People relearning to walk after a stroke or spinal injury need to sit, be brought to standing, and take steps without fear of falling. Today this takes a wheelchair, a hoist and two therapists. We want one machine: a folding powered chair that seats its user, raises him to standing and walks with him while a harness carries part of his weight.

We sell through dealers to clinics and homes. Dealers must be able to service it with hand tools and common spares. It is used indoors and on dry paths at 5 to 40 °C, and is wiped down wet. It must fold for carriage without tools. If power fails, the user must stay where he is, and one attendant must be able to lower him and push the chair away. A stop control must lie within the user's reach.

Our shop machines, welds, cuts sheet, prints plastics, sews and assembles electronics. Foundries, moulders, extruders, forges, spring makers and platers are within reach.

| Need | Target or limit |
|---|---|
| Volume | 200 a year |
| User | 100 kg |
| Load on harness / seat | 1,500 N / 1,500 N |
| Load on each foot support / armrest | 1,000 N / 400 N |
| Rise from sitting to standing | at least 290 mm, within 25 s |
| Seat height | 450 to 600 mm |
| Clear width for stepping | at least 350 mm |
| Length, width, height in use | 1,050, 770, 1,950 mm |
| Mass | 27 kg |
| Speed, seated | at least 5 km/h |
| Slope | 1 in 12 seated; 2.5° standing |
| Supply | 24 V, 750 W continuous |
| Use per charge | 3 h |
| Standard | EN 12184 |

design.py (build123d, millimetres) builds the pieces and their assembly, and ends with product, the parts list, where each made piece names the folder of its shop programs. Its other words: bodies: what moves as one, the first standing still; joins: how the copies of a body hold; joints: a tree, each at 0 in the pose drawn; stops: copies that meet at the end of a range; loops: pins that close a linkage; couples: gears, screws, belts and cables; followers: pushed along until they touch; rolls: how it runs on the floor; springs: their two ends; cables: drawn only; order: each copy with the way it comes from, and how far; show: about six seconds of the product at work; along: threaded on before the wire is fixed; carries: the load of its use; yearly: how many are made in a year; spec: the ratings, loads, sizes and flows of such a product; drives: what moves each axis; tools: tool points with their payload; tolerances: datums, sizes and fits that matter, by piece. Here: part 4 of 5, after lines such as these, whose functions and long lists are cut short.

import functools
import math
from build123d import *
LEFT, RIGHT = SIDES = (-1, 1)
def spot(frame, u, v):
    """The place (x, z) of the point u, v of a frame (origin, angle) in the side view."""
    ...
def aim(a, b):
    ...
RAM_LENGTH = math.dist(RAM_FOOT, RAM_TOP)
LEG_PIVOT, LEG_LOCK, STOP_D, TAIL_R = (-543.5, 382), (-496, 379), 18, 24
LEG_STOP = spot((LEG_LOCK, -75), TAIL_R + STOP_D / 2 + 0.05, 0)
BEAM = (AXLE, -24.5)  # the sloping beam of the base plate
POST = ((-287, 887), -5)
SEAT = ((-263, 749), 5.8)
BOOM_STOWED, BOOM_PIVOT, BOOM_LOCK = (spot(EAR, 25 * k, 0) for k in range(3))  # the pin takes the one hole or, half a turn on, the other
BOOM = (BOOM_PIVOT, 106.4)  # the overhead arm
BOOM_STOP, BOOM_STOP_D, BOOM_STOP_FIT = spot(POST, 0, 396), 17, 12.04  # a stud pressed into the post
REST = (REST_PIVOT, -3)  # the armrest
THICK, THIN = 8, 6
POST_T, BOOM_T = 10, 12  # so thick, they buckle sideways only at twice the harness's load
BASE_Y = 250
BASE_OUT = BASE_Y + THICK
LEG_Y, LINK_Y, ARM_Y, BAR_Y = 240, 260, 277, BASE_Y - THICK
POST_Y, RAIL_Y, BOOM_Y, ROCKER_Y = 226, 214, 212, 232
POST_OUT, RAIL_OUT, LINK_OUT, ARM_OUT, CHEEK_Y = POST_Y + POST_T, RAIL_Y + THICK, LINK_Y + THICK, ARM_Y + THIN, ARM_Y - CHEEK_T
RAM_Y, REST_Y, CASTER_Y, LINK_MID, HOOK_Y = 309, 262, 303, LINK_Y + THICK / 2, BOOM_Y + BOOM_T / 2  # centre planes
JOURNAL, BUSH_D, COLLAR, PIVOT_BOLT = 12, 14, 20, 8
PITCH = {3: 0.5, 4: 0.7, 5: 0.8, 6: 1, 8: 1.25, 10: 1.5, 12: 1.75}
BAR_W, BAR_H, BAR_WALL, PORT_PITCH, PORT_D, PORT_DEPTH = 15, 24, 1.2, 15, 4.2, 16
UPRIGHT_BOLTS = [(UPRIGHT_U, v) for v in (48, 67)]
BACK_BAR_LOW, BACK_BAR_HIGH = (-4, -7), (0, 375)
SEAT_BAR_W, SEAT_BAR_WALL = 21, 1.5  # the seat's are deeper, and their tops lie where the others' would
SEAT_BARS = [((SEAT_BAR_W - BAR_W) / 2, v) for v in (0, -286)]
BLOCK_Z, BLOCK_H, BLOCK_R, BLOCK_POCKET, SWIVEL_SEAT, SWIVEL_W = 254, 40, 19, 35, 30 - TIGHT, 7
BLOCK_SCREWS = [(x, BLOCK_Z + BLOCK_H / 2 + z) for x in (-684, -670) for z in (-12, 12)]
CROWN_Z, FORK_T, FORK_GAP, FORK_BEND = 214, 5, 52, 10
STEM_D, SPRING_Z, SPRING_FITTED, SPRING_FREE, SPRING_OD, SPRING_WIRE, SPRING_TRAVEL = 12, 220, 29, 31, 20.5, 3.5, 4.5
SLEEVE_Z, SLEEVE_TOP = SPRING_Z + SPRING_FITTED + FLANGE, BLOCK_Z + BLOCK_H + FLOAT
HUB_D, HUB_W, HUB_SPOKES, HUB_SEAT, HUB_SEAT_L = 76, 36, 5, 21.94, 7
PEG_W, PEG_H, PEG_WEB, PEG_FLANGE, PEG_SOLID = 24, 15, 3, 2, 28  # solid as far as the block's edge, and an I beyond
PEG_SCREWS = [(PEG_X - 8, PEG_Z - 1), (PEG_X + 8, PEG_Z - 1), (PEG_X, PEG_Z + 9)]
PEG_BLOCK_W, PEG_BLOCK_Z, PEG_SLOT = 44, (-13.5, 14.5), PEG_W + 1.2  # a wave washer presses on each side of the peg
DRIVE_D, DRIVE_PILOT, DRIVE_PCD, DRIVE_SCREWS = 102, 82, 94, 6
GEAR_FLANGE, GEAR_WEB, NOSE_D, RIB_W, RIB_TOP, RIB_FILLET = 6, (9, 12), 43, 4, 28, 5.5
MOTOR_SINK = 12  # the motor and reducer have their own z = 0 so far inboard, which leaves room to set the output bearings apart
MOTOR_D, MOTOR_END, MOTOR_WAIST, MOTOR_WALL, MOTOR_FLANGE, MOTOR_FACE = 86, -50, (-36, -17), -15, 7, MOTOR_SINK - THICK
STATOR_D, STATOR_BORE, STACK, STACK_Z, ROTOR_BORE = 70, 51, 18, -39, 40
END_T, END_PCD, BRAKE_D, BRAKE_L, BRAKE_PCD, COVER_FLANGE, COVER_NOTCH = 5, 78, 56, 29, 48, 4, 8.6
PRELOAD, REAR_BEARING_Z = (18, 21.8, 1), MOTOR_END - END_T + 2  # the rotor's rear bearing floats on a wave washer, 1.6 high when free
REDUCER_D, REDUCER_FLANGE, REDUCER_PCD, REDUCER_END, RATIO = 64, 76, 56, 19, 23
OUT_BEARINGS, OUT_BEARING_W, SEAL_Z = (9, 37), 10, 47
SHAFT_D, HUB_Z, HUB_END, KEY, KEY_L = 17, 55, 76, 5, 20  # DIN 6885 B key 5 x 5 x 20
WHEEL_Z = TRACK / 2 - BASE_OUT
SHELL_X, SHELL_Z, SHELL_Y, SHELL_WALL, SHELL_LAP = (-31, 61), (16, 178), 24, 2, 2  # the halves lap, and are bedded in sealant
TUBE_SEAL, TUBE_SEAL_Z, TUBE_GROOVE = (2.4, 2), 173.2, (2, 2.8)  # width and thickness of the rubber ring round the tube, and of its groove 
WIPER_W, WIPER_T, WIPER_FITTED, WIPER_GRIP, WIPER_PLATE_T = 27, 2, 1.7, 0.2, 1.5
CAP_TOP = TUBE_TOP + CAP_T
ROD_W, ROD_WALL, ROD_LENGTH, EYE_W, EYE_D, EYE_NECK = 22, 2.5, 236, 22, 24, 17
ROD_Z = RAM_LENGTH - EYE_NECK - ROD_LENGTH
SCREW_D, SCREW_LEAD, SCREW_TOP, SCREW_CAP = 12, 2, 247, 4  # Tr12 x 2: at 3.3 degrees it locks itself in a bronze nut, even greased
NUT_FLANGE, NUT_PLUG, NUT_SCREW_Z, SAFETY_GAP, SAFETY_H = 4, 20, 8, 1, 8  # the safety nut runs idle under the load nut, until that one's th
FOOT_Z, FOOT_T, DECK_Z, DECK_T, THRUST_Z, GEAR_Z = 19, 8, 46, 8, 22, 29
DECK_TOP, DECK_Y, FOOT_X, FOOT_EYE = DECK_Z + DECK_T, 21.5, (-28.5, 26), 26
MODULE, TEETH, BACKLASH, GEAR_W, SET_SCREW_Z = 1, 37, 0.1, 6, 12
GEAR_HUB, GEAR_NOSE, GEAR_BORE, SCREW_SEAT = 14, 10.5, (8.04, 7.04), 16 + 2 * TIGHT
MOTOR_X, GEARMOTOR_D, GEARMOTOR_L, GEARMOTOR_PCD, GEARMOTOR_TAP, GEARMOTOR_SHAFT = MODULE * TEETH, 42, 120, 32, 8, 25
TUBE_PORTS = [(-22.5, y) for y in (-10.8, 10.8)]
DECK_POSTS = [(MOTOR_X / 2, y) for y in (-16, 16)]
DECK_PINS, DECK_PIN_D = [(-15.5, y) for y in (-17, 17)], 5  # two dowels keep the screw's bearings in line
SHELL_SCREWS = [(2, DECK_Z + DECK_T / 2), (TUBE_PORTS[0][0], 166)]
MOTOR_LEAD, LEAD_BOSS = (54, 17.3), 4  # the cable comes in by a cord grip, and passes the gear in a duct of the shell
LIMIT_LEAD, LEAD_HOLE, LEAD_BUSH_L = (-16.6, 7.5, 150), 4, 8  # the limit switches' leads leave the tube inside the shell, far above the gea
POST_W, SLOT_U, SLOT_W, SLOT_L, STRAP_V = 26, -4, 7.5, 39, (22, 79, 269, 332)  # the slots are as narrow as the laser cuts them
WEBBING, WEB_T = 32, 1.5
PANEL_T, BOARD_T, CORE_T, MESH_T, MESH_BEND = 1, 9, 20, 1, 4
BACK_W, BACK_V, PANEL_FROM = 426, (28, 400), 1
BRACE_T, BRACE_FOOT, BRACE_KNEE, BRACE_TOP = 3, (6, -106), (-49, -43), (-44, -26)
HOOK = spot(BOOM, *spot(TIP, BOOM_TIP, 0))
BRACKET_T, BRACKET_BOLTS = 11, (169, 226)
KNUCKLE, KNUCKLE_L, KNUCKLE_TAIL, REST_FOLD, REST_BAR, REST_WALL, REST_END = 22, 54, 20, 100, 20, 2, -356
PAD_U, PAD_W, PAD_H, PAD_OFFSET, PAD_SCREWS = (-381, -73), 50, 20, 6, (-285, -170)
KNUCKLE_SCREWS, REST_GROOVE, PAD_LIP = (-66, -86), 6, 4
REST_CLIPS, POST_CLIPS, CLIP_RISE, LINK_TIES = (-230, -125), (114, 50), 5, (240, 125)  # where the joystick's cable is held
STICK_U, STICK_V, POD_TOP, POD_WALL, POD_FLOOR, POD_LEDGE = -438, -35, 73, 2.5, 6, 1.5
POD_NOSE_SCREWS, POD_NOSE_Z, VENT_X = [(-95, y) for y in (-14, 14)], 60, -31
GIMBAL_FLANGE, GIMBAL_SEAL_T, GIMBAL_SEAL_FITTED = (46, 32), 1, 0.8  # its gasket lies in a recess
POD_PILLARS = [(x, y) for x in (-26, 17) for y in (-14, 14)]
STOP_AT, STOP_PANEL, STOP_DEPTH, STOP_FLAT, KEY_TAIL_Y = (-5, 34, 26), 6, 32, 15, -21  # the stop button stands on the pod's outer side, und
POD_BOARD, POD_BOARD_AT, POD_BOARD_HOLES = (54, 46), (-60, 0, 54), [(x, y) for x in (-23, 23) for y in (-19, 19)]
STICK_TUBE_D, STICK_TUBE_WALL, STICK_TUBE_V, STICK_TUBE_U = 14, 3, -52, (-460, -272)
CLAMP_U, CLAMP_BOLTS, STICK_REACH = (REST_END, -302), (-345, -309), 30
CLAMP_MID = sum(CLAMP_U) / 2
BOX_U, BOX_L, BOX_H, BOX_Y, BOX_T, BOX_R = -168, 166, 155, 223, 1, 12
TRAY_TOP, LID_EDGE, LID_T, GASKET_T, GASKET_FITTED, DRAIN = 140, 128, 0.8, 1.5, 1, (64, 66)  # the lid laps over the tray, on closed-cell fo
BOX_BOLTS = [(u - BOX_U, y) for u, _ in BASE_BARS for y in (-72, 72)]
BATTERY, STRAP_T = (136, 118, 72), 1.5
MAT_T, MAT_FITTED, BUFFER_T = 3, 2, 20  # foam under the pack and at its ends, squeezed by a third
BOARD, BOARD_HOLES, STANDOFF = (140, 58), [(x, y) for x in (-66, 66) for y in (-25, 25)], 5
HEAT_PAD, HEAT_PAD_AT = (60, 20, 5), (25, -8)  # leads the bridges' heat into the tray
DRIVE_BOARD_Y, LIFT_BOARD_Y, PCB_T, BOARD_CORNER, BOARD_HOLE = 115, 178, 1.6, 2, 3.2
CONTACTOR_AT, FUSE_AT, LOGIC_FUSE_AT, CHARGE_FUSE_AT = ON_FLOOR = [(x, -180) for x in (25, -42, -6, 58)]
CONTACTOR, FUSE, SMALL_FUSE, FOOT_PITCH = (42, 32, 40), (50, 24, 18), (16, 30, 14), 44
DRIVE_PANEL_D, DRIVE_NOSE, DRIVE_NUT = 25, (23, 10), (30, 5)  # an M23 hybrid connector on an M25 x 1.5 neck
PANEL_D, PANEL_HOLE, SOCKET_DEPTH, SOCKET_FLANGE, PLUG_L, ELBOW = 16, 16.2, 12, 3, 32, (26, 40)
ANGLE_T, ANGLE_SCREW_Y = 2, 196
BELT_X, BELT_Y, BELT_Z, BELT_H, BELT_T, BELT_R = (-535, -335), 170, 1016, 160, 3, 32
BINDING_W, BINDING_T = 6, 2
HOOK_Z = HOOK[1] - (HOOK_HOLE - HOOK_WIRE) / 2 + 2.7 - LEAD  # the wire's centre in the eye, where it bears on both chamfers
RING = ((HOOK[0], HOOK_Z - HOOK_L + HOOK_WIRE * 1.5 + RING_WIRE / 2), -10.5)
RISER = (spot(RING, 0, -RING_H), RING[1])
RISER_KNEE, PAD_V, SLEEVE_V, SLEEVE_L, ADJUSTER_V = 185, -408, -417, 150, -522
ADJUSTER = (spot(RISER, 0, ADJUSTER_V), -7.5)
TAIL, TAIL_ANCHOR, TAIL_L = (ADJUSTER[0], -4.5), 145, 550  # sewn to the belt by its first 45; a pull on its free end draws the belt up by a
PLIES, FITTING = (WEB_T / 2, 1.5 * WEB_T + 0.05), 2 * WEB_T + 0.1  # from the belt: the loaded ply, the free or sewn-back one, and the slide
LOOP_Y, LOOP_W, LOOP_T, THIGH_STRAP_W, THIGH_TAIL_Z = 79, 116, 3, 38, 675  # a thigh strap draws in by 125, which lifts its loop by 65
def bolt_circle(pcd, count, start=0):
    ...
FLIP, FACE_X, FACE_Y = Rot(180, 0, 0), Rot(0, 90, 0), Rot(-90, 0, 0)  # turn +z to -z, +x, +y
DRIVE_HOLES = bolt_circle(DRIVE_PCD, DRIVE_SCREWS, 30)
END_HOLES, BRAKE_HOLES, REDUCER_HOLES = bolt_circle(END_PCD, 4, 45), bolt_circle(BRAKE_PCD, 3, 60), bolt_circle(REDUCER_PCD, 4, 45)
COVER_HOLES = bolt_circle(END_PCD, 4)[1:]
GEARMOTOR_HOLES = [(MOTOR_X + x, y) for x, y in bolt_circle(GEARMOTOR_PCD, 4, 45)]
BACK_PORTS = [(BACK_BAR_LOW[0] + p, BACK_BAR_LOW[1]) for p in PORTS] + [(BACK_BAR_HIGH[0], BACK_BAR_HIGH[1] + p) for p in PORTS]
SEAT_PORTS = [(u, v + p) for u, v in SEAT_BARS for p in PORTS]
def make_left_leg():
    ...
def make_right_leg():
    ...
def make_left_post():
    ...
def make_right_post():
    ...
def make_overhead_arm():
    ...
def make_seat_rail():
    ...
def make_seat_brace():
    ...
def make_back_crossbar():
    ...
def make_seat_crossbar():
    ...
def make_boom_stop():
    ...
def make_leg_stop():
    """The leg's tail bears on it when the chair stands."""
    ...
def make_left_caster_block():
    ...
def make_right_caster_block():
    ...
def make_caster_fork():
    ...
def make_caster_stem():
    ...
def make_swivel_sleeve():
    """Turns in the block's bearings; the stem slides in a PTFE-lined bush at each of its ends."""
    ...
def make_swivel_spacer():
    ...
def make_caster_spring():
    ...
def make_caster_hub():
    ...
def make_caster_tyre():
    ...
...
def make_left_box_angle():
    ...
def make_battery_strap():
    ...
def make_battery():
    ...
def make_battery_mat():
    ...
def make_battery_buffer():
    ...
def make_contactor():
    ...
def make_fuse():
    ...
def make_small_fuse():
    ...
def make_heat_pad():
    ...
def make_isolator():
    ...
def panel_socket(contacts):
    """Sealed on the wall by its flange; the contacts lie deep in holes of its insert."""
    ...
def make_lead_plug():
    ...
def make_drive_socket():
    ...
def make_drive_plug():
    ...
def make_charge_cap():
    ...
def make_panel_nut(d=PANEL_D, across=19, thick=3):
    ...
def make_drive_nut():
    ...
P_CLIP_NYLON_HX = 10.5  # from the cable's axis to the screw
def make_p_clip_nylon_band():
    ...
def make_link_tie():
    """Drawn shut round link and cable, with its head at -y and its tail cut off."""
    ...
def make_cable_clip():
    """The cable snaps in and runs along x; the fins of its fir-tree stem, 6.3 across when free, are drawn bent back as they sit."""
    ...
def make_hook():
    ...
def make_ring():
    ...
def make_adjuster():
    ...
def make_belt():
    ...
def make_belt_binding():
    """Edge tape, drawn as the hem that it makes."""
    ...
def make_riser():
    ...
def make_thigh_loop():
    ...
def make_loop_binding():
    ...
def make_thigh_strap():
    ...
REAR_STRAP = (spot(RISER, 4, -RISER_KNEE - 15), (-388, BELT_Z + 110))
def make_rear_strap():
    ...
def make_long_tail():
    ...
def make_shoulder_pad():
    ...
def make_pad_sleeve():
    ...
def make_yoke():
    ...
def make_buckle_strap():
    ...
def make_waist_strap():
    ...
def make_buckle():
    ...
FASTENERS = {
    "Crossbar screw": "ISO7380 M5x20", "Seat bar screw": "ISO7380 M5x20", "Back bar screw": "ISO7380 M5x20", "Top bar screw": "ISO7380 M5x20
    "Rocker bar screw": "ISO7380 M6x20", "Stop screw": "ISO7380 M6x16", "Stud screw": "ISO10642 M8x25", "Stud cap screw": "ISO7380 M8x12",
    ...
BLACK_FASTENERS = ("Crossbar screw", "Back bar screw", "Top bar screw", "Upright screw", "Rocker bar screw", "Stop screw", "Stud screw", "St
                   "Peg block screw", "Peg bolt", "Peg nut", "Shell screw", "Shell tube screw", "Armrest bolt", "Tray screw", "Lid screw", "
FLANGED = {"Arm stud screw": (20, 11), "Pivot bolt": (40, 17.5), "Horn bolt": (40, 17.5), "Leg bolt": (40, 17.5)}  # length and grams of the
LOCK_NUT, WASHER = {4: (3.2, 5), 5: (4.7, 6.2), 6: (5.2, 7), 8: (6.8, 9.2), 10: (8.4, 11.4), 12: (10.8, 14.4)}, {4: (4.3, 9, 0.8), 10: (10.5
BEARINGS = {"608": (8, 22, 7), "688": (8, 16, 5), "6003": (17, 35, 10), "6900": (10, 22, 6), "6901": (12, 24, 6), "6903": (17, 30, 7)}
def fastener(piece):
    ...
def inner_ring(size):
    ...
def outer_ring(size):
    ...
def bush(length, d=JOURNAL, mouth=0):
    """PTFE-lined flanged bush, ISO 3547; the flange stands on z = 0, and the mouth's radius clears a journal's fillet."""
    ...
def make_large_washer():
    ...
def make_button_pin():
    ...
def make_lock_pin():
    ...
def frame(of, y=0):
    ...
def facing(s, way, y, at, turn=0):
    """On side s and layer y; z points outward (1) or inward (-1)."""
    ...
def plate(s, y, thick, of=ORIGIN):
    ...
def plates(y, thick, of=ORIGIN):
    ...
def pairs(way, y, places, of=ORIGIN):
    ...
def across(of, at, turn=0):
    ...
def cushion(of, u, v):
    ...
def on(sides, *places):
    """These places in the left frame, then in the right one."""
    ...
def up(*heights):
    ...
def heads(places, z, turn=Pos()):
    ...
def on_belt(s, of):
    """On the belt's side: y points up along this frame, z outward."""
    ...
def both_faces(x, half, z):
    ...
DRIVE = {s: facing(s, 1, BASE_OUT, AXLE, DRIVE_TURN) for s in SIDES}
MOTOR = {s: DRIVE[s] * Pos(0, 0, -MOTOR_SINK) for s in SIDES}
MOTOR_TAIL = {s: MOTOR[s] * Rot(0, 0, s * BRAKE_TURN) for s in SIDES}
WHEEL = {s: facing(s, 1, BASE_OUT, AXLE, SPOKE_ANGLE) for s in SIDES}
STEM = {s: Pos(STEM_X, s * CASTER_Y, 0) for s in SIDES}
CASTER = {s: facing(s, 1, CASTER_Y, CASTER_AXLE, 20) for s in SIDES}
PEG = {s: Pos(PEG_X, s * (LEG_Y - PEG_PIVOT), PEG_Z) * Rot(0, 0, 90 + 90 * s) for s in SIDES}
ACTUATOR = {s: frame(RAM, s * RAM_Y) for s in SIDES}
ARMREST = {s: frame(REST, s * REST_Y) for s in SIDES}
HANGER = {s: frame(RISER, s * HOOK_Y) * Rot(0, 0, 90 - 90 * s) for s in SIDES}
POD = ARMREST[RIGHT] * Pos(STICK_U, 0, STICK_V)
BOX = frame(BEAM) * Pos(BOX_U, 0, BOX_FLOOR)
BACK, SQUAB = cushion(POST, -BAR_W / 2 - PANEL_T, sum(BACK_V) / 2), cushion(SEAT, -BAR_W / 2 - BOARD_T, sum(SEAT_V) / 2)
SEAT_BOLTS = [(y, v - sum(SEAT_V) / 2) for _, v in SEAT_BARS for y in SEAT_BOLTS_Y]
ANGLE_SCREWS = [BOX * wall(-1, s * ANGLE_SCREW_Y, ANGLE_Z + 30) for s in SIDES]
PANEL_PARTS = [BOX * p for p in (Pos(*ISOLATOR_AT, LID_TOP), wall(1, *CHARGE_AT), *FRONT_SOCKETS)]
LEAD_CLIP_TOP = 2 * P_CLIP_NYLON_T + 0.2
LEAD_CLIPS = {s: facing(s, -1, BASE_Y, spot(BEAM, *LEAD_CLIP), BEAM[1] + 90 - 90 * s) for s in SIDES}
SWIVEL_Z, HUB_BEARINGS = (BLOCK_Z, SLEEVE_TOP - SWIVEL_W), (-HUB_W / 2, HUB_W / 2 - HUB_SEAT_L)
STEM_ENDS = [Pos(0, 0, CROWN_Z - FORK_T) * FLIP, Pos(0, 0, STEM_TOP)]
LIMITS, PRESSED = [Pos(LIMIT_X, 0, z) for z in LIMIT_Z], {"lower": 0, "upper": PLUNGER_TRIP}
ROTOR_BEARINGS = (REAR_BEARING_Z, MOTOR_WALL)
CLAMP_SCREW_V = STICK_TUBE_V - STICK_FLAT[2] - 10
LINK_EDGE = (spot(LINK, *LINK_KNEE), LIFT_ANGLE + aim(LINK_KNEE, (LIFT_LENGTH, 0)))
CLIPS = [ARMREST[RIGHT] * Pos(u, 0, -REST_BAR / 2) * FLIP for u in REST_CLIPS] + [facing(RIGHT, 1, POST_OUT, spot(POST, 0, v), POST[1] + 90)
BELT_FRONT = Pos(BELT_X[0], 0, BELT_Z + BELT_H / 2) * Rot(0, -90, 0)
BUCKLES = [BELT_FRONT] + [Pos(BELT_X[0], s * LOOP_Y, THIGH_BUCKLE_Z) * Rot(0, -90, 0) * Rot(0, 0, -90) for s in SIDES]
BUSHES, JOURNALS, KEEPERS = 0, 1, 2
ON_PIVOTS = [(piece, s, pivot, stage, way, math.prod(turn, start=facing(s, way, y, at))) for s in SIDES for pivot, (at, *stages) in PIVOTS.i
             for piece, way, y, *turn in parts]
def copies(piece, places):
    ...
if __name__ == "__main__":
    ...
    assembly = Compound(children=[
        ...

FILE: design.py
        *copies(make_lock_pin(), [facing(s, 1, BASE_OUT, LEG_LOCK, -50) for s in SIDES]),  # Lock pin
        *copies(make_button_pin(), [facing(s, -1, BOOM_Y, BOOM_LOCK, -70) for s in SIDES]),  # Button pin

        plate(LEFT, LEG_Y, THICK) * make_left_leg(),  # Left leg-1
        plate(RIGHT, LEG_Y, THICK) * make_right_leg(),  # Right leg-1
        *copies(make_leg_stop(), pairs(-1, BASE_Y, [LEG_STOP])),  # Leg stop
        *copies(fastener("Stop screw"), pairs(1, BASE_OUT, [LEG_STOP])),  # Stop screw
        STEM[LEFT] * Pos(0, 0, BLOCK_Z) * make_left_caster_block(),  # Left caster block-1
        STEM[RIGHT] * Pos(0, 0, BLOCK_Z) * make_right_caster_block(),  # Right caster block-1
        *copies(fastener("Block screw"), pairs(-1, LEG_Y, BLOCK_SCREWS)),  # Block screw
        *copies(outer_ring("6903"), on(STEM, *up(*SWIVEL_Z))),  # Swivel bearing outer
        *copies(inner_ring("6903"), on(STEM, *up(*SWIVEL_Z))),  # Swivel bearing inner
        *copies(make_swivel_spacer(), on(STEM, *up(BLOCK_Z + SWIVEL_W))),  # Swivel spacer
        *copies(make_swivel_sleeve(), on(STEM)),  # Swivel sleeve
        *copies(bush(THICK), on(STEM, Pos(0, 0, SLEEVE_Z) * FLIP, *up(SLEEVE_TOP))),  # Stem bush
        *copies(make_caster_stem(), on(STEM)),  # Caster stem
        *copies(make_caster_spring(), on(STEM, *up(SPRING_Z))),  # Caster spring
        *copies(make_caster_fork(), on(STEM)),  # Caster fork
        *copies(fastener("Stem nut"), on(STEM, *[p * Pos(0, 0, WASHER[10][2]) for p in STEM_ENDS])),  # Stem nut
        *copies(fastener("Stem washer"), on(STEM, *STEM_ENDS)),  # Stem washer
        *copies(make_caster_hub(), on(CASTER)),  # Caster hub
        *copies(make_caster_tyre(), on(CASTER)),  # Caster tyre
        *copies(outer_ring("608"), on(CASTER, *up(*HUB_BEARINGS))),  # Hub bearing outer
        *copies(inner_ring("608"), on(CASTER, *up(*HUB_BEARINGS))),  # Hub bearing inner
        *copies(make_hub_spacer(), on(CASTER, *up(HUB_SEAT_L - HUB_W / 2))),  # Hub spacer
        *copies(make_axle_spacer(), on(CASTER, *up(-FORK_GAP / 2, HUB_W / 2))),  # Axle spacer
        *copies(fastener("Axle bolt"), on(CASTER, *up(FORK_GAP / 2 + FORK_T))),  # Axle bolt
        *copies(fastener("Axle nut"), on(CASTER, FLIP * Pos(0, 0, FORK_GAP / 2 + FORK_T))),  # Axle nut
        *copies(make_peg_block(), on(PEG)),  # Peg block
        *copies(fastener("Peg block screw"), pairs(1, LEG_Y + THICK, PEG_SCREWS)),  # Peg block screw
        *copies(make_foot_peg(), on(PEG, FACE_Y * Rot(0, 0, 90))),  # Foot peg
        *copies(fastener("Peg washer"), on(PEG, *[Rot(0, 90 * s, 0) * Pos(0, 0, PEG_W / 2) for s in SIDES])),  # Peg washer
        *copies(fastener("Peg bolt"), [Pos(-PEG_BLOCK_W / 2, 0, 0) * Pos(PEG[s].position) * Rot(0, -90, 0) for s in SIDES]),  # Peg bolt
        *copies(fastener("Peg nut"), [Pos(PEG_BLOCK_W / 2, 0, 0) * Pos(PEG[s].position) * FACE_X for s in SIDES]),  # Peg nut

        *copies(make_gear_housing(), on(DRIVE)),  # Gear housing
        *copies(make_motor_housing(), on(MOTOR)),  # Motor housing
        *copies(make_end_plate(), on(MOTOR_TAIL)),  # End plate
        *copies(make_brake_cover(), on(MOTOR_TAIL)),  # Brake cover
        *copies(make_brake(), on(MOTOR_TAIL)),  # Brake
        *copies(make_brake_disc(), on(MOTOR)),  # Brake disc
        *copies(make_brake_boot(), on(MOTOR_TAIL)),  # Brake boot
        *copies(make_preload_washer(), on(MOTOR, *up(REAR_BEARING_Z - PRELOAD[2]))),  # Preload washer
        *copies(make_stator(), on(MOTOR)),  # Stator
        *copies(make_rotor(), on(MOTOR, *up(STACK_Z))),  # Rotor
        *copies(make_rotor_hub(), on(MOTOR)),  # Rotor hub
        *copies(make_rotor_shaft(), on(MOTOR)),  # Rotor shaft
        *copies(outer_ring("6900"), on(MOTOR, *up(ROTOR_BEARINGS[0]))),  # Rear rotor bearing outer
        *copies(inner_ring("6900"), on(MOTOR, *up(ROTOR_BEARINGS[0]))),  # Rear rotor bearing inner
        *copies(outer_ring("6901"), on(MOTOR, *up(ROTOR_BEARINGS[1]))),  # Front rotor bearing outer
        *copies(inner_ring("6901"), on(MOTOR, *up(ROTOR_BEARINGS[1]))),  # Front rotor bearing inner
        *copies(make_reducer_ring(), on(MOTOR)),  # Reducer ring
        *copies(make_reducer_sun(), on(MOTOR)),  # Reducer sun
        *copies(make_reducer_carrier(), on(WHEEL, *up(-MOTOR_SINK))),  # Reducer carrier
        *copies(make_output_shaft(), on(WHEEL)),  # Output shaft
        *copies(outer_ring("6003"), on(DRIVE, *up(*OUT_BEARINGS))),  # Output bearing outer
        *copies(inner_ring("6003"), on(DRIVE, *up(*OUT_BEARINGS))),  # Output bearing inner
        *copies(make_bearing_spacer(), on(DRIVE, *up(OUT_BEARINGS[0] + OUT_BEARING_W))),  # Bearing spacer
        *copies(make_seal_sleeve(), on(DRIVE, *up(SEAL_Z))),  # Seal sleeve
        *copies(make_output_seal(), on(DRIVE, *up(SEAL_Z))),  # Output seal
        *copies(make_lead_bush(), on(MOTOR, Pos(MOTOR_D / 2, 0, MOTOR_END + 7) * FACE_X)),  # Lead bush
        *copies(fastener("Drive screw"), on(DRIVE, *heads(DRIVE_HOLES, GEAR_FLANGE))),  # Drive screw
        *copies(fastener("End plate screw"), on(MOTOR, *heads(END_HOLES, MOTOR_END - END_T, FLIP))),  # End plate screw
        *copies(fastener("Cover screw"), on(MOTOR_TAIL, *heads(COVER_HOLES, MOTOR_END - END_T - COVER_FLANGE, FLIP))),  # Cover screw
        *copies(fastener("Brake screw"), on(MOTOR_TAIL, *heads(BRAKE_HOLES, MOTOR_END - END_T - BRAKE_L, FLIP))),  # Brake screw
        *copies(fastener("Reducer screw"), on(MOTOR, *heads(REDUCER_HOLES, REDUCER_END - 3.5))),  # Reducer screw
        *copies(make_key(), on(WHEEL, Pos(SHAFT_D / 2 - 3, 0, KEY_Z))),  # Key
        *copies(make_rim(), on(WHEEL)),  # Rim
        *copies(make_tyre(), on(WHEEL, *up(WHEEL_Z))),  # Tyre
        *copies(make_large_washer(), on(WHEEL, *up(HUB_END))),  # Wheel washer
        *copies(fastener("Wheel nut"), on(WHEEL, *up(HUB_END + 2.5))),  # Wheel nut

        *copies(make_ram_foot(), on(ACTUATOR)),  # Ram foot
        *copies(make_ram_deck(), on(ACTUATOR)),  # Ram deck
        *copies(make_deck_spacer(), on(ACTUATOR, *heads(TUBE_PORTS + DECK_POSTS, FOOT_Z + FOOT_T))),  # Deck spacer
        *copies(fastener("Tube screw"), on(ACTUATOR, *heads(TUBE_PORTS, FOOT_Z, FLIP))),  # Tube screw
        *copies(fastener("Deck screw"), on(ACTUATOR, *heads(DECK_POSTS, FOOT_Z, FLIP))),  # Deck screw
        *copies(fastener("Deck pin"), on(ACTUATOR, *heads(DECK_PINS, FOOT_Z))),  # Deck pin
        *copies(make_foot_gasket(), on(ACTUATOR, *up(FOOT_Z - GASKET_T))),  # Foot gasket
        *copies(make_gear_motor(), on(ACTUATOR, Pos(MOTOR_X, 0, DECK_TOP))),  # Gear motor
        *copies(make_gear_motor_shaft(), on(ACTUATOR, Pos(MOTOR_X, 0, DECK_TOP))),  # Gear motor shaft
        *copies(fastener("Gear motor screw"), on(ACTUATOR, *heads(GEARMOTOR_HOLES, DECK_Z, FLIP))),  # Gear motor screw
        *copies(make_ram_gear(), on(ACTUATOR, Pos(0, 0, GEAR_Z), Pos(MOTOR_X, 0, GEAR_Z))),  # Ram gear
        *copies(fastener("Gear set screw"), on(ACTUATOR, Pos(MOTOR_X + GEAR_HUB / 2, 0, GEAR_Z + SET_SCREW_Z) * FACE_X)),  # Gear set screw
        *copies(fastener("Lead set screw"), on(ACTUATOR, Pos(GEAR_HUB / 2, 0, GEAR_Z + SET_SCREW_Z) * FACE_X)),  # Lead set screw
        *copies(make_thrust_washer(), on(ACTUATOR, *up(THRUST_Z))),  # Thrust bearing
        *copies(make_thrust_race(), on(ACTUATOR, *up(GEAR_Z - 2.2))),  # Thrust race
        *copies(outer_ring("688"), on(ACTUATOR, *up(DECK_Z))),  # Screw bearing outer
        *copies(inner_ring("688"), on(ACTUATOR, *up(DECK_Z))),  # Screw bearing inner
        *copies(make_float_washer(), on(ACTUATOR, *up(DECK_Z + BEARINGS["688"][2]))),  # Float washer
        *copies(make_lead_screw(), on(ACTUATOR)),  # Lead screw
        *copies(make_screw_cap(), on(ACTUATOR, *up(SCREW_TOP))),  # Screw cap
        *copies(fastener("Screw cap screw"), on(ACTUATOR, *up(SCREW_TOP + SCREW_CAP))),  # Screw cap screw
        *copies(make_lead_nut(), on(ACTUATOR, *up(ROD_Z))),  # Lead nut
        *copies(make_safety_nut(), on(ACTUATOR, *up(ROD_Z - NUT_FLANGE - SAFETY_GAP))),  # Safety nut
        *copies(make_nut_guide(), on(ACTUATOR, *up(ROD_Z))),  # Nut guide
        *copies(make_ram_rod(), on(ACTUATOR, *up(ROD_Z))),  # Ram rod
        *copies(fastener("Nut screw"), on(ACTUATOR, *[Rot(0, 0, turn) * p for turn in (0, -90) for p in both_faces(0, ROD_W / 2, ROD_Z + NUT_SCREW_Z)])),  # Nut screw
        *copies(make_rod_eye(), on(ACTUATOR, *up(RAM_LENGTH))),  # Rod eye
        *copies(fastener("Eye screw"), on(ACTUATOR, *[Rot(0, 0, -90) * p for p in both_faces(0, ROD_W / 2, ROD_Z + ROD_LENGTH - 10)])),  # Eye screw
        *copies(make_ram_tube(), on(ACTUATOR)),  # Ram tube
        *copies(make_switch_strip(), on(ACTUATOR)),  # Switch strip
        *copies(make_limit_switch(), on(ACTUATOR, *LIMITS)),  # Limit switch
        *copies(make_limit_plunger(), on(ACTUATOR, *[p * Pos(-pressed, 0, 0) * FACE_X for p, pressed in zip(LIMITS, PRESSED.values())])),  # Limit plunger
        *copies(fastener("Crank screw"), on(ACTUATOR, Pos(MOTOR_X, 0, DECK_TOP - GEARMOTOR_SHAFT) * FLIP)),  # Crank screw
        *copies(make_crank_plug(), on(ACTUATOR, Pos(MOTOR_X, 0, SHELL_Z[0]))),  # Crank plug
        *copies(make_cable_bush(), on(ACTUATOR, Pos(LIMIT_LEAD) * FACE_Y)),  # Cable bush
        *copies(make_cord_grip(), on(ACTUATOR, Pos(*MOTOR_LEAD, SHELL_Z[0] - LEAD_BOSS) * FLIP)),  # Ram cord grip
        *copies(make_tube_seal(), on(ACTUATOR, *up(TUBE_SEAL_Z))),  # Tube seal
        *copies(make_tube_cap(), on(ACTUATOR)),  # Tube cap
        *copies(make_wiper(), on(ACTUATOR, *up(CAP_TOP - WIPER_FITTED))),  # Wiper
        *copies(make_wiper_plate(), on(ACTUATOR, *up(CAP_TOP))),  # Wiper plate
        *copies(fastener("Cap screw"), on(ACTUATOR, *heads(TUBE_PORTS, CAP_TOP + WIPER_PLATE_T))),  # Cap screw
        *copies(make_lead_shell(), on(ACTUATOR)),  # Lead shell
        *copies(make_plain_shell(), on(ACTUATOR)),  # Plain shell
        *copies(fastener("Shell screw"), on(ACTUATOR, *both_faces(SHELL_SCREWS[0][0], SHELL_Y, SHELL_SCREWS[0][1]))),  # Shell screw
        *copies(fastener("Shell tube screw"), on(ACTUATOR, *both_faces(SHELL_SCREWS[1][0], SHELL_Y, SHELL_SCREWS[1][1]))),  # Shell tube screw

        plate(LEFT, POST_Y, POST_T, POST) * make_left_post(),  # Left post-1
        plate(RIGHT, POST_Y, POST_T, POST) * make_right_post(),  # Right post-1
        *copies(make_back_crossbar(), [across(POST, BACK_BAR_LOW, 90), across(POST, BACK_BAR_HIGH)]),  # Back crossbar
        *copies(fastener("Back bar screw"), pairs(1, POST_OUT, BACK_PORTS, POST)),  # Back bar screw
        cushion(POST, -BAR_W / 2, (PANEL_FROM + BACK_V[1] - 6) / 2) * make_back_panel(),  # Back panel-1
        BACK * make_back_foam(),  # Back foam-1
        BACK * make_back_cover(),  # Back cover-1
        *copies(make_back_strap(), [frame(POST, s * POST_Y) * Pos(0, 0, v) * Rot(90 - 90 * s, 0, 0) for s in SIDES for v in STRAP_V]),  # Back strap
        *copies(make_overhead_arm(), plates(BOOM_Y, BOOM_T, BOOM)),  # Overhead arm
        *copies(make_boom_stop(), [facing(s, -1, POST_Y, BOOM_STOP, aim(BOOM_PIVOT, BOOM_STOP) - 90) for s in SIDES]),  # Boom stop

        *copies(make_seat_rail(), plates(RAIL_Y, THICK, SEAT)),  # Seat rail
        *copies(make_seat_crossbar(), [across(SEAT, p) for p in SEAT_BARS]),  # Seat crossbar
        *copies(fastener("Seat bar screw"), pairs(1, RAIL_OUT, SEAT_PORTS, SEAT)),  # Seat bar screw
        *copies(make_seat_brace(), plates(RAIL_OUT, BRACE_T, SEAT)),  # Seat brace
        *copies(fastener("Brace bolt"), pairs(1, RAIL_OUT + BRACE_T, [BRACE_FOOT, BRACE_TOP], SEAT)),  # Brace bolt
        *copies(fastener("Brace nut"), pairs(-1, RAIL_Y, [BRACE_FOOT, BRACE_TOP], SEAT)),  # Brace nut
        SQUAB * Pos(0, 0, -BOARD_T) * make_seat_board(),  # Seat board-1
        *copies(fastener("Seat board bolt"), [SQUAB * p for p in heads(SEAT_BOLTS, 0)]),  # Seat board bolt

        *copies(fastener("Seat board nut"), [SQUAB * p for p in heads(SEAT_BOLTS, -BOARD_T - SEAT_BAR_W, FLIP)]),  # Seat board nut
        SQUAB * make_seat_foam(),  # Seat foam-1
        SQUAB * make_seat_cover(),  # Seat cover-1

        plate(LEFT, POST_OUT, BRACKET_T, REST) * make_left_armrest_bracket(),  # Left armrest bracket-1
        plate(RIGHT, POST_OUT, BRACKET_T, REST) * make_right_armrest_bracket(),  # Right armrest bracket-1
        *copies(fastener("Bracket bolt"), pairs(1, POST_OUT + BRACKET_T, [(0, v) for v in BRACKET_BOLTS], POST)),  # Bracket bolt
        *copies(fastener("Bracket nut"), pairs(-1, POST_Y, [(0, v) for v in BRACKET_BOLTS], POST)),  # Bracket nut
        *copies(make_armrest_knuckle(), on(ARMREST)),  # Armrest knuckle
        *copies(make_armrest_bar(), on(ARMREST)),  # Armrest bar
        *copies(fastener("Knuckle screw"), on(ARMREST, *heads([(u, 0) for u in KNUCKLE_SCREWS], -REST_BAR / 2, FLIP))),  # Knuckle screw
        *copies(make_pad_plate(), [ARMREST[s] * Pos(PAD_MID, s * PAD_OFFSET, REST_BAR / 2) for s in SIDES]),  # Pad plate
        *copies(make_arm_pad(), [ARMREST[s] * Pos(PAD_MID, s * PAD_OFFSET, REST_BAR / 2) for s in SIDES]),  # Arm pad
        *copies(fastener("Pad screw"), on(ARMREST, *heads([(u, 0) for u in PAD_SCREWS], REST_BAR / 2 - REST_WALL, FLIP))),  # Pad screw
        *copies(make_bar_plug(), on(ARMREST, Pos(REST_END, 0, 0) * Rot(0, -90, 0))),  # Bar plug
        ARMREST[RIGHT] * make_tube_clamp(),  # Tube clamp-1
        *copies(fastener("Clamp bolt"), [ARMREST[RIGHT] * both_faces(u, CLAMP_W / 2, 0)[0] for u in CLAMP_BOLTS]),  # Clamp bolt
        *copies(fastener("Clamp nut"), [ARMREST[RIGHT] * both_faces(u, CLAMP_W / 2, 0)[1] for u in CLAMP_BOLTS]),  # Clamp nut
        ARMREST[RIGHT] * Pos(CLAMP_MID, 0, CLAMP_FOOT) * FLIP * fastener("Clamp insert"),  # Clamp insert-1
        ARMREST[RIGHT] * Pos(CLAMP_MID, 0, CLAMP_SCREW_V) * FLIP * fastener("Clamp screw"),  # Clamp screw-1
        ARMREST[RIGHT] * Pos(0, 0, STICK_TUBE_V) * make_stick_tube(),  # Stick tube-1
        ARMREST[RIGHT] * Pos(STICK_TUBE_U[1], 0, STICK_TUBE_V) * FACE_X * make_tube_plug(),  # Tube plug-1
        POD * make_pod_base(),  # Pod base-1
        POD * make_pod_top(),  # Pod top-1
        POD * Location(POD_SEAM.offset(-GASKET_FITTED)) * make_pod_gasket(),  # Pod gasket-1
        POD * Pos(VENT_X, 0, POD_FLOOR) * make_vent_membrane(),  # Vent membrane-1
        POD * both_faces(-5, 10.5, STICK_TUBE_V - STICK_V)[0] * fastener("Pod bolt"),  # Pod bolt-1
        POD * both_faces(-5, 10.5, STICK_TUBE_V - STICK_V)[1] * fastener("Pod nut"),  # Pod nut-1
        *copies(fastener("Pod screw"), [POD * p for p in heads(POD_PILLARS, 0, FLIP)]),  # Pod screw
        *copies(fastener("Pod nose screw"), [POD * p for p in heads(POD_NOSE_SCREWS, POD_NOSE_Z - POD_WALL, FLIP)]),  # Pod nose screw
        POD * Pos(POD_BOARD_AT) * make_joystick_board(),  # Joystick board-1
        *copies(fastener("Pod board screw"), [POD * Pos(POD_BOARD_AT) * p for p in heads(POD_BOARD_HOLES, 0, FLIP)]),  # Pod board screw
        POD * make_gimbal(),  # Gimbal-1
        POD * Pos(0, 0, POD_TOP - GIMBAL_SEAL_FITTED) * make_gimbal_gasket(),  # Gimbal gasket-1
        POD * make_stick(),  # Stick-1
        *copies(fastener("Gimbal screw"), [POD * p for p in heads(GIMBAL_SCREWS, POD_TOP - GIMBAL_BOSS, FLIP)]),  # Gimbal screw
        POD * Pos(POD_BOARD_AT[0], 0, POD_TOP) * make_keypad(),  # Keypad-1
        POD * STOP * make_stop_button(),  # Stop button-1
        POD * STOP * FLIP * Pos(0, 0, STOP_PANEL) * make_panel_nut(),  # Stop nut-1
        POD * POD_LEAD * make_cord_grip(),  # Pod cord grip-1

        BOX * make_box_tray(),  # Box tray-1
        BOX * make_box_lid(),  # Box lid-1
        BOX * make_lid_gasket(),  # Lid gasket-1
        *copies(make_box_end(), [BOX, BOX * Rot(0, 0, 180)]),  # Box end
        *copies(fastener("Tray screw"), [BOX * p for p in TRAY_SCREWS]),  # Tray screw
        *copies(fastener("Lid screw"), [BOX * p for p in LID_SCREWS]),  # Lid screw
        BOX * make_left_box_angle(),  # Left box angle-1
        BOX * make_right_box_angle(),  # Right box angle-1
        *copies(fastener("Angle bolt"), pairs(1, BAR_Y + THIN, UPRIGHT_BOLTS, BEAM)),  # Angle bolt
        *copies(fastener("Angle nut"), pairs(-1, BAR_Y - ANGLE_T, UPRIGHT_BOLTS, BEAM)),  # Angle nut
        *copies(fastener("Wall screw"), [p * Pos(0, 0, ANGLE_T) for p in ANGLE_SCREWS]),  # Wall screw
        *copies(fastener("Wall nut"), [p * FLIP * Pos(0, 0, BOX_T) for p in ANGLE_SCREWS]),  # Wall nut
        BOX * Pos(0, 0, BOX_T + MAT_FITTED) * make_battery(),  # Battery-1
        BOX * Pos(0, 0, BOX_T) * make_battery_mat(),  # Battery mat-1
        *copies(make_battery_buffer(), [BOX * wall(end, 0, BATTERY[2] / 2 + 5) * FLIP * Pos(0, 0, BOX_T) for end in SIDES]),  # Battery buffer
        BOX * make_battery_strap(),  # Battery strap-1
        *copies(fastener("Box bolt"), [BOX * p for p in heads(BOX_BOLTS, BOX_T + STRAP_T)]),  # Box bolt
        *copies(fastener("Box nut"), [BOX * p for p in heads(BOX_BOLTS, -BAR_H, FLIP)]),  # Box nut
        *copies(fastener("Standoff"), [BOX * p for p in heads(STANDOFFS, 0)]),  # Standoff
        *copies(make_heat_pad(), [BOX * Pos(0, y) * Pos(*HEAT_PAD_AT, BOX_T) for y in BOARDS_Y[:2]]),  # Heat pad
        *copies(make_drive_board(), [BOX * Pos(0, y, STANDOFF) for y in BOARDS_Y[:2]]),  # Drive board
        BOX * Pos(0, LIFT_BOARD_Y, STANDOFF) * make_lift_board(),  # Lift board-1
        *copies(fastener("Board screw"), [BOX * p for p in heads(STANDOFFS, STANDOFF + PCB_T)]),  # Board screw
        BOX * Pos(*CONTACTOR_AT, BOX_T) * make_contactor(),  # Contactor-1
        BOX * Pos(*FUSE_AT, BOX_T) * make_fuse(),  # Fuse-1
        BOX * Pos(*LOGIC_FUSE_AT, BOX_T) * make_small_fuse(),  # Logic fuse-1
        BOX * Pos(*CHARGE_FUSE_AT, BOX_T) * make_small_fuse(),  # Charge fuse-1
        *copies(fastener("Floor screw"), [BOX * p for p in heads(FLOOR_SCREWS, 0, FLIP)]),  # Floor screw
        PANEL_PARTS[0] * make_isolator(),  # Isolator-1
        PANEL_PARTS[1] * panel_socket(3),  # Charge socket-1
        PANEL_PARTS[1] * make_charge_cap(),  # Charge cap-1
        *copies(make_panel_nut(), [p * FLIP * Pos(0, 0, BOX_T if k else LID_T) for k, p in enumerate(PANEL_PARTS)]),  # Panel nut
        *copies(make_drive_socket(), [BOX * p for p in REAR_SOCKETS]),  # Drive socket
        *copies(make_drive_nut(), [BOX * p * FLIP * Pos(0, 0, BOX_T) for p in REAR_SOCKETS]),  # Drive nut
        *copies(make_drive_plug(), [BOX * p for p in REAR_SOCKETS]),  # Drive plug
        *copies(panel_socket(7), [BOX * p for p in FRONT_SOCKETS[:2]]),  # Ram socket
        *copies(make_lead_plug(), [BOX * p for p in FRONT_SOCKETS[:2]]),  # Ram plug
        BOX * FRONT_SOCKETS[2] * panel_socket(5),  # Stick socket-1
        BOX * FRONT_SOCKETS[2] * make_lead_plug(),  # Stick plug-1
        *copies(make_link_tie(), [frame(LINK_EDGE, LINK_MID) * Pos(u, 0, -2.5) * Location(Plane.YZ) for u in LINK_TIES]),  # Link tie
        *copies(make_cable_clip(), CLIPS),  # Cable clip
        *copies(make_p_clip_nylon_band(), on(LEAD_CLIPS, Pos(0, P_CLIP_NYLON_HX) * Rot(0, 0, -90))),  # Lead clip
        *copies(fastener("Lead clip washer"), on(LEAD_CLIPS, *up(LEAD_CLIP_TOP))),  # Lead clip washer
        *copies(fastener("Lead clip screw"), on(LEAD_CLIPS, *up(LEAD_CLIP_TOP + WASHER[4][2]))),  # Lead clip screw

        *copies(make_hook(), [Pos(HOOK[0], s * HOOK_Y, HOOK_Z) * Location(Plane.YZ) for s in SIDES]),  # Hook
        *copies(make_ring(), [frame(RING, s * HOOK_Y) * Rot(90, 0, 0) for s in SIDES]),  # Ring
        *copies(make_riser(), on(HANGER)),  # Riser
        *copies(make_shoulder_pad(), [facing(s, -1, BELT_Y, spot(RISER, 0, PAD_V), RISER[1]) for s in SIDES]),  # Shoulder pad
        *copies(make_pad_sleeve(), [on_belt(s, RISER) * Pos(0, SLEEVE_V, PLIES[1] + WEB_T / 2) for s in SIDES]),  # Pad sleeve
        *copies(make_adjuster(), [on_belt(s, ADJUSTER) * Pos(0, 0, FITTING) for s in SIDES]),  # Adjuster
        Pos(0, 0, BELT_Z) * make_belt(),  # Belt-1
        *copies(make_belt_binding(), up(BELT_Z, BELT_Z + BELT_H - BINDING_W)),  # Belt binding
        *copies(make_buckle(), [p * Pos(0, 0, FITTING) for p in BUCKLES]),  # Buckle
        *copies(make_buckle_strap(), BUCKLES),  # Buckle strap
        BELT_FRONT * make_waist_strap(),  # Waist strap-1
        *copies(make_yoke(), plates(BELT_Y, WEB_T)),  # Yoke
        *copies(make_rear_strap(), [facing(s, 1, BELT_Y + WEB_T, [sum(c) / 2 for c in zip(*REAR_STRAP)], aim(*REAR_STRAP)) for s in SIDES]),  # Rear strap
        *copies(make_thigh_loop(), [Pos(0, s * LOOP_Y, 0) for s in SIDES]),  # Thigh loop
        *copies(make_loop_binding(), [Pos(0, s * LOOP_Y + edge * (LOOP_W - BINDING_W) / 2, 0) for s in SIDES for edge in SIDES]),  # Loop binding
        *copies(make_thigh_strap(), [Pos(0, s * LOOP_Y, 0) for s in SIDES]),  # Thigh strap
        *copies(make_long_tail(), [on_belt(s, TAIL) for s in SIDES]),  # Long tail
    ])


# ---------------------------------------------------------------- The product
SIDE = {LEFT: "left", RIGHT: "right"}
EACH_SIDE = {
    "Crossbar screw": 4, "Upright screw": 4, "Top bar screw": 2, "Block screw": 4, "Swivel bearing outer": 2, "Swivel bearing inner": 2, "Stem nut": 2, "Stem washer": 2, "Stem bush": 2,
    "Hub bearing outer": 2, "Hub bearing inner": 2, "Axle spacer": 2, "Peg block screw": 3, "Peg washer": 2, "Output bearing outer": 2, "Output bearing inner": 2, "Drive screw": DRIVE_SCREWS,
    "End plate screw": 4, "Cover screw": 3, "Brake screw": 3, "Reducer screw": 4, "Deck spacer": 4, "Tube screw": 2, "Deck screw": 2, "Deck pin": 2, "Gear motor screw": 4, "Ram gear": 2,
    "Nut screw": 4, "Eye screw": 2, "Limit switch": 2, "Limit plunger": 2, "Cap screw": 2, "Shell screw": 2, "Shell tube screw": 2, "Back bar screw": 4, "Back strap": 4, "Seat bar screw": 4, "Brace bolt": 2,
    "Brace nut": 2, "Bracket bolt": 2, "Bracket nut": 2, "Knuckle screw": 2, "Pad screw": 2, "Tray screw": 4, "Lid screw": 2, "Angle bolt": 2, "Angle nut": 2, "Loop binding": 2}
HANDED = ("base plate", "leg", "caster block", "post", "armrest bracket", "box angle")


def own(s, *pieces):
    """The copies of these pieces on side s; (piece, k) picks one of several."""
    names = []
    for piece in pieces:
        name, *picks = (piece,) if isinstance(piece, str) else piece
        count = EACH_SIDE.get(name, 1)
        names += [f"{SIDE[s].title()} {name}-1"] if name in HANDED else [f"{name}-{k + 1 + count * (s == RIGHT)}" for k in picks or range(count)]
    return names


def both(*pieces):
    return own(LEFT, *pieces) + own(RIGHT, *pieces)


def every(piece, count):
    return [f"{piece}-{k + 1}" for k in range(count)]


def fitted(s, pivot, *stages):
    """The copies on a pivot, each with the way it faces."""
    return [(f"{row[0]}-{sum(r[0] == row[0] for r in ON_PIVOTS[:k + 1])}", row[4]) for k, row in enumerate(ON_PIVOTS) if row[1:3] == (s, pivot) and row[3] in stages]


def bushes(s, *pivots):
    return [name for pivot in pivots for name, _ in fitted(s, pivot, BUSHES)]


def pins(s, *pivots):
    return [name for pivot in pivots for name, _ in fitted(s, pivot, JOURNALS, KEEPERS)]


def point(place, *xyz):
    return list((place * Pos(*xyz)).position)


def way(place, *xyz):
    return list((Rot(*place.orientation) * Pos(*xyz)).position)


def layer(at, y):
    return [at[0], y, at[1]]


X, Y, Z, BELOW, FRONT = [1, 0, 0], [0, 1, 0], [0, 0, 1], [0, 0, -1], [-1, 0, 0]
BLACK, BRIGHT, PLASTIC, CLOTH = "#35373e paint", "aluminium", "#1f2023 plastic", "#28282b fabric"


def made(material, finish, *names, **more):
    return {name: {"folder": name.lower().replace(" ", "_"), "material": material, "finish": finish, **more} for name in names}


def unit(sold_as, material, finish, grams, **more):
    return {name: {"bought": sold_as, "material": material, "finish": finish, "grams": g, **more} for name, g in grams.items()}


def threads(d, places, z0, z1, male=False, pitch=None):
    return [{"male": male, "d": d, "pitch": pitch or PITCH[d], "from": [*p, z0], "to": [*p, z1]} for p in places]


FEET = threads(4, [(0, s * FOOT_PITCH / 2) for s in SIDES], 0, 6)
PANEL_THREAD, NOSE_THREAD, PLUG_THREAD = threads(PANEL_D, [(0, 0)], 0, -SOCKET_DEPTH, True, 1), *[threads(12, [(0, 0)], SOCKET_FLANGE, SOCKET_FLANGE + 7, male, 1) for male in (True, False)]
DRIVE_THREADS = [threads(DRIVE_NOSE[0], [(0, 0)], SOCKET_FLANGE, SOCKET_FLANGE + DRIVE_NOSE[1], male, 1) for male in (True, False)]
HYBRID = "M23 hybrid, keyed, 3 x 30 A and 9 x 2 A, IP67"
GEAR_MOTOR, LEAD_SET = "planetary gear motor 42 mm, 24 V 3.7 A, 210 rpm 2.4 N m, Hall encoder", "lead screw Tr12x2 with machined ends, bronze load nut and safety nut, greased"
BRAKE = "spring brake 1 N m, 24 V 10 W, 56 x 29, with release lever, its microswitch and boot"
JOYSTICK = "Hall joystick, two axes, two opposed outputs each, 5 V, spring centred, with gasket, IP65"
PIECES = {
    **made("aluminium 6061-T6", BLACK, "Left base plate", "Right base plate", "Lift arm", "Arm cheek", "Guide link", "Rocker", "Upright", "Upright packer", "Seat brace", "Left caster block", "Right caster block",
           "Seat crossbar", "Left armrest bracket", "Right armrest bracket", "Armrest bar", "Motor housing", "End plate", "Pad plate"),
    **made("aluminium 7075-T6", BLACK, "Left leg", "Right leg", "Left post", "Right post", "Overhead arm", "Seat rail", "Armrest knuckle", "Leg stop",
           "Rocker bar", "Peg block", "Foot peg"),  # the slender pieces that carry the user
    **made("aluminium 6061-T6", "#77787c paint", "Gear housing"),
    **made("aluminium 6061-T6", BRIGHT, "Rotor hub", "Ram foot", "Ram deck", "Deck spacer", "Rod eye", "Hub spacer", "Axle spacer", "Swivel spacer", "Bearing spacer"),
    **made("aluminium 6063-T6", BLACK, "Base crossbar", "Top crossbar", "Back crossbar"),
    **made("aluminium 6063-T6", BRIGHT, "Ram tube", "Ram rod"),
    **made("aluminium 7075-T6", BRIGHT, "Stick tube"),
    **made("aluminium 5052-H32", BLACK, "Caster fork", "Heel guard", "Box tray", "Box lid", "Left box angle", "Right box angle"),
    **made("aluminium 5052-H32", BRIGHT, "Battery strap"),
    **made("aluminium A356", BRIGHT, "Rim"),  # the foundry treats it to T6
    **made("stainless steel 303", "stainless steel", "Seal sleeve", "Screw cap"),
    **made("alloy steel 42CrMo4", "nickel", "Link sleeve", "Leg sleeve", "Boom sleeve", "Seat sleeve", "Horn sleeve", "Rocker sleeve", "Armrest sleeve",
           "Back stud", "Boom stop"),  # the bar comes quenched and tempered, with a yield of 750 MPa
    **made("acetal (POM)", PLASTIC, "Thrust ring"),
    **made("aluminium 7075-T6", "black anodised aluminium", "Arm stud", "Link stud", "Swivel sleeve"),
    **made("alloy steel 42CrMo4", "zinc steel", "Lower ram stud", "Upper ram stud", "Caster stem"),
    **made("steel C45", "steel", "Rotor shaft", "Output shaft", "Ram gear"),
    **made("spring steel", "#2f74c8 paint", "Caster spring"),
    **made("PA6", PLASTIC, "Caster hub"),
    **made("PA12", PLASTIC, "Brake cover", "Lead shell", "Plain shell", "Switch strip", "Pod base", "Pod top", "Tube clamp", "Box end"),
    **made("acetal (POM)", "#d9dadd plastic", "Tube cap", "Nut guide"),
    **made("rubber NBR", "black rubber", "Wiper", "Tube seal"),
    **made("stainless steel 304", "stainless steel", "Wiper plate"),
    **made("plywood", "#1f2023 paint", "Seat board"),
    **made("foam", "#2a2a2d foam", "Back foam", "Seat foam", "Arm pad", "Battery mat", "Battery buffer", "Lid gasket", "Foot gasket", "Pod gasket", "Heel pad"),  # the arm pad is integral-skin PU, the heel pad closed-cell PE
    **made("fabric", "#cfd0d4 fabric", "Back cover", "Seat cover"),
    **made("fabric", CLOTH, "Back panel", "Back strap", "Riser", "Shoulder pad", "Pad sleeve", "Buckle strap", "Yoke", "Rear strap", "Thigh strap", "Long tail", "Waist strap",
           "Belt binding", "Loop binding"),  # woven polyester
    **made("fabric", "#45464a fabric", "Belt", "Thigh loop"),  # padded spacer fabric over webbing
    **made("FR4", "green", "Drive board", "Lift board", "Joystick board"),
    **{name: {"bought": size, "finish": "blackened steel" if name in BLACK_FASTENERS else "brass" if "INSERT" in size else "zinc steel"} for name, size in FASTENERS.items()},
    **{name: unit(f"flanged button head socket screw M8 x {length}, class 10.9, ISO 7380-2", "steel", "blackened steel", {name: grams}, threads=threads(PIVOT_BOLT, [(0, 0)], 0, -length, True))[name]
       for name, (length, grams) in FLANGED.items()},
    **{f"{name} bearing {ring}": {"bought": f"BEARING {size}"} for ring in ("outer", "inner")
       for name, size in (("Swivel", 6903), ("Hub", 608), ("Rear rotor", 6900), ("Front rotor", 6901), ("Output", 6003), ("Screw", 688))},
    **unit("flanged composite bush 12 x 14 x 9, flange 20", "steel", "steel", {"Thick bush": 4, "Stem bush": 4}),
    **unit("flanged composite bush 12 x 14 x 7, flange 20", "steel", "steel", {"Thin bush": 3.3}),
    **unit("flanged composite bush 15 x 17 x 9, flange 23", "steel", "steel", {"Main bush": 4.9}),
    **unit("ball lock pin 8 x 20, button and ring, stainless, 28 kN double shear", "stainless steel", "stainless steel", {"Lock pin": 34}),
    **unit("ball lock pin 8 x 25, button handle, stainless, 28 kN double shear", "stainless steel", "stainless steel", {"Button pin": 33}),
    **unit("thick washer DIN 7349 M8, 21 x 4", "steel", "blackened steel", {"Leg washer": 9}),
    **unit("body washer 8.4 x 20 x 1.5", "steel", "blackened steel", {"Keeper washer": 3}),
    **unit("acetal thrust washer 12.2 x 20 x 1", "acetal (POM)", PLASTIC, {"Slide washer": 0.3}),
    **unit("shim ring 12 x 18 x 1, steel, DIN 988", "steel", "steel", {"Spring shim": 1.1}),
    **unit("shim ring 12 x 18 x 0.5, steel, DIN 988", "steel", "steel", {"Adjusting shim": 0.55}),
    **unit("shim ring 15 x 21 x 1, steel, DIN 988", "steel", "steel", {"Main shim": 1.3}),
    **unit("large washer ISO7093 M8, 24 x 2", "steel", "blackened steel", {"Pivot washer": 6.2}),
    **unit("disc spring DIN 2093 A 25, pressed from 2.05 to 1.8 high", "spring steel", "blackened steel", {"Leg spring": 4.4}),
    **unit("disc spring DIN 2093 B 25, pressed from 1.6 to 1.1 high", "spring steel", "blackened steel", {"Armrest spring": 2.6}),
    **unit("solid tyre 6 inch, perforated", "rubber", "black rubber", {"Caster tyre": 270}),
    **unit("solid tyre 12 1/2 x 2 1/4 (57-203), microcellular PU", "rubber", "black rubber", {"Tyre": 650}),
    **unit("frameless brushless motor 70x18, 24 V 15 A, 1.15 N m at 2300 rpm, three Hall sensors", "steel", "copper", {"Stator": 275, "Rotor": 112}),
    **unit(BRAKE, "steel", "zinc steel", {"Brake": 335, "Brake disc": 25}),  # 23 N m at the wheel: under the reducer's rating, and too little to tip the chair back
    **unit(BRAKE, "rubber", "black rubber", {"Brake boot": 2}),
    **unit("wave washer for ball bearings, 18 x 21.8, 30 N at 1 mm", "spring steel", "blackened steel", {"Preload washer": 0.3}),
    **unit("wave washer for ball bearings, 12 x 15.8, 20 N at 1 mm", "spring steel", "blackened steel", {"Float washer": 0.15}),
    **unit("planetary reducer 64 mm, two stages, 23:1, 30 N m", "steel", "steel", {"Reducer ring": 230, "Reducer sun": 10, "Reducer carrier": 190}),
    **unit("shaft seal 22x35x7 NBR", "rubber NBR", "black rubber", {"Output seal": 7}),
    **unit("strain relief bush 9 mm", "rubber", "black rubber", {"Lead bush": 1}),
    **unit("strain relief bush 9 mm, cord grip for a 5 mm cable", "rubber", "black rubber", {"Pod cord grip": 1, "Ram cord grip": 1}),
    **unit("square-ended parallel key DIN6885 B 5 x 5 x 20", "steel", "steel", {"Key": 3.9}),
    **unit("large washer ISO7093 M10, 30 x 2.5", "steel", "zinc steel", {"Wheel washer": 12}),
    **unit(GEAR_MOTOR, "steel", "zinc steel", {"Gear motor": 630}, threads=threads(4, bolt_circle(GEARMOTOR_PCD, 4, 45), 0, GEARMOTOR_TAP)),
    **unit(GEAR_MOTOR, "steel", "steel", {"Gear motor shaft": 12}, threads=threads(4, [(0, 0)], -GEARMOTOR_SHAFT, 10 - GEARMOTOR_SHAFT)),
    **unit("thrust ball bearing F8-22M, 8x22x7", "steel", "steel", {"Thrust bearing": 8, "Thrust race": 5}),
    **unit(LEAD_SET, "steel", "steel", {"Lead screw": 154}, threads=threads(5, [(0, 0)], SCREW_TOP, SCREW_TOP - 10)),  # its thread is drawn plain
    **unit(LEAD_SET, "bronze", "bronze", {"Lead nut": 43}, threads=[{"male": False, "d": 3, "pitch": 0.5, "from": [*a, NUT_SCREW_Z], "to": [*b, NUT_SCREW_Z]} for a, b in zip(bolt_circle(16.9, 4), bolt_circle(12.1, 4))]),
    **unit(LEAD_SET, "bronze", "bronze", {"Safety nut": 12}),
    **unit("sealed microswitch 13.3 x 6.5 x 5.3, pin plunger, normally closed, with leads, 30 V 0.1 A, IP67", "PBT", PLASTIC, {"Limit switch": 0.9, "Limit plunger": 0.03}),
    **unit("rubber blanking plug for an 8 mm hole, 2 mm wall", "rubber", "black rubber", {"Crank plug": 0.5}),
    **unit("nylon cable bush 4 x 2.8 x 8", "PA6", "white plastic", {"Cable bush": 0.1}),
    **unit("end plug for square tube 20 x 2", "LDPE", PLASTIC, {"Bar plug": 2.5}),
    **unit("end plug for round tube 14 x 3", "LDPE", PLASTIC, {"Tube plug": 0.8}),
    **unit(JOYSTICK, "PA6", PLASTIC, {"Gimbal": 35}, threads=threads(3, GIMBAL_SCREWS, POD_TOP, POD_TOP + 3)),  # brass inserts
    **unit(JOYSTICK, "PA6", PLASTIC, {"Stick": 20}),
    **unit(JOYSTICK, "rubber EPDM", "black rubber", {"Gimbal gasket": 0.7}),
    **unit("self-adhesive acoustic vent 13 mm, membrane on a polyester backing, IP67", "PET", "white plastic", {"Vent membrane": 0.05}),
    **unit("membrane keypad, six keys and seven LEDs, 14-way flat tail", "PET", "#3a3c42 plastic", {"Keypad": 5}),
    **unit("emergency stop button 16 mm with flat, head 30, latching, twist release, two positive-opening NC contacts 30 V 2 A, IP65", "PA6", "#c0281e plastic", {"Stop button": 16}, threads=PANEL_THREAD),  # drawn as one piece
    **unit("lithium pack 25.2 V 15.6 Ah, 7S6P 18650, with protection board and thermistor", "PVC", "#2f5fa8 plastic", {"Battery": 2100}),
    **unit("contactor 24 V coil 2 W, 60 A", "PA6", PLASTIC, {"Contactor": 90}, threads=FEET),
    **unit("fuse 40 A 32 V in holder", "PA6", PLASTIC, {"Fuse": 30}, threads=FEET),
    **unit("blade fuse 2 A 32 V in holder", "PA6", PLASTIC, {"Logic fuse": 10}, threads=FEET),
    **unit("blade fuse 5 A 32 V in holder", "PA6", PLASTIC, {"Charge fuse": 10}, threads=FEET),
    **unit("thermal gap pad 60 x 20 x 5, 2 W/mK", "silicone", "#8d9096 rubber", {"Heat pad": 13}),
    **unit("battery isolator switch 32 V 50 A, M16x1", "PA6", "#f0784a plastic", {"Isolator": 35}, threads=PANEL_THREAD),
    **unit("sealed charge socket M16x1, three recessed female contacts, 7 A", "PA6", PLASTIC, {"Charge socket": 6}, threads=PANEL_THREAD),
    **unit("rubber dust cap for a 12 mm socket", "rubber", "black rubber", {"Charge cap": 1.5}),
    **{name: piece for kind, poles in (("Ram", "2 x 8 A and 5 x 1 A"), ("Stick", "5 x 4 A")) for name, piece in {
        **unit(f"sealed panel socket M16x1, keyed, {poles}, IP67", "PA6", PLASTIC, {f"{kind} socket": 7}, threads=PANEL_THREAD + NOSE_THREAD),
        **unit(f"sealed cable plug with screw ring, keyed, {poles}, IP67", "PA6", PLASTIC, {f"{kind} plug": 9}, threads=PLUG_THREAD)}.items()},  # the ring is drawn as one with the plug
    **unit(f"sealed panel socket M25x1.5, {HYBRID}", "PA6", PLASTIC, {"Drive socket": 18}, threads=threads(DRIVE_PANEL_D, [(0, 0)], 0, -SOCKET_DEPTH, True, 1.5) + DRIVE_THREADS[0]),
    **unit(f"sealed angled cable plug with screw ring, {HYBRID}", "PA6", PLASTIC, {"Drive plug": 35}, threads=DRIVE_THREADS[1]),
    **unit("panel nut M25x1.5, nylon", "PA6", PLASTIC, {"Drive nut": 1.7}, threads=threads(DRIVE_PANEL_D, [(0, 0)], 0, DRIVE_NUT[1], False, 1.5)),
    **unit("nylon P-clip 5 mm, 10 wide, M4, black", "PA6", PLASTIC, {"Lead clip": 0.6}, flexible=True),
    **unit("panel nut M16x1", "brass", "chrome", {"Panel nut": 3, "Stop nut": 3}, threads=threads(PANEL_D, [(0, 0)], 0, 3, False, 1)),
    **unit("cable tie 3.6 x 140, nylon, 180 N", "PA6", PLASTIC, {"Link tie": 0.6}, flexible=True),
    **unit("push-in cable clip with fir-tree stem, for a 5.5 mm hole and a 5 mm cable", "PA6", PLASTIC, {"Cable clip": 0.6}),
    **unit("snap hook DIN 5299 D 50 x 5 with screw lock, stainless, 100 kg", "stainless steel", "stainless steel", {"Hook": 20}),
    **unit("welded D-ring 32 x 5", "steel", "blackened steel", {"Ring": 17}),
    **unit("three-bar ladder slide for 32 mm webbing, 5 kN", "steel", "chrome", {"Adjuster": 17}),
    **unit("side release buckle with ladder lock, 2 kN", "acetal (POM)", PLASTIC, {"Buckle": 30}),  # its two halves are drawn as one, shut
}

JOYSTICK_PARTS = ["Tube clamp-1", *every("Clamp bolt", 2), *every("Clamp nut", 2), "Clamp insert-1", "Clamp screw-1", "Stick tube-1", "Tube plug-1", "Pod base-1", "Pod top-1", "Pod bolt-1", "Pod nut-1",
                  *every("Pod screw", 4), "Joystick board-1", *every("Pod board screw", 4), "Gimbal-1", *every("Gimbal screw", 2), "Keypad-1", "Stop button-1", "Stop nut-1", "Pod cord grip-1", *every("Cable clip", 2),
                  "Pod gasket-1", "Vent membrane-1", "Gimbal gasket-1", *every("Pod nose screw", 2)]
BODIES = {
    "base": ["Left base plate-1"],
    "back": both("post", "Boom stop", "Back bar screw", "Back strap", "armrest bracket", "Bracket bolt", "Bracket nut") + every("Back crossbar", 2) + ["Back panel-1", "Back foam-1", "Back cover-1", "Cable clip-3", "Cable clip-4"]
    + [name for s in SIDES for name in pins(s, "arm top", "link top", "seat", "boom", "armrest")],
    "seat": both("Seat rail", "Seat bar screw", "Seat brace", "Brace bolt", "Brace nut") + every("Seat crossbar", 2) + every("Seat board bolt", 4) + every("Seat board nut", 4)
    + ["Seat board-1", "Seat foam-1", "Seat cover-1"] + [name for s in SIDES for name in pins(s, "horn") + bushes(s, "seat")],
    "harness": both("Hook", "Ring", "Riser", "Shoulder pad", "Pad sleeve", "Adjuster", "Long tail", "Yoke", "Rear strap", "Thigh loop", "Loop binding", "Thigh strap")
    + ["Belt-1", "Waist strap-1", *every("Belt binding", 2), *every("Buckle", 3), *every("Buckle strap", 3)],
    "stick": ["Stick-1"],
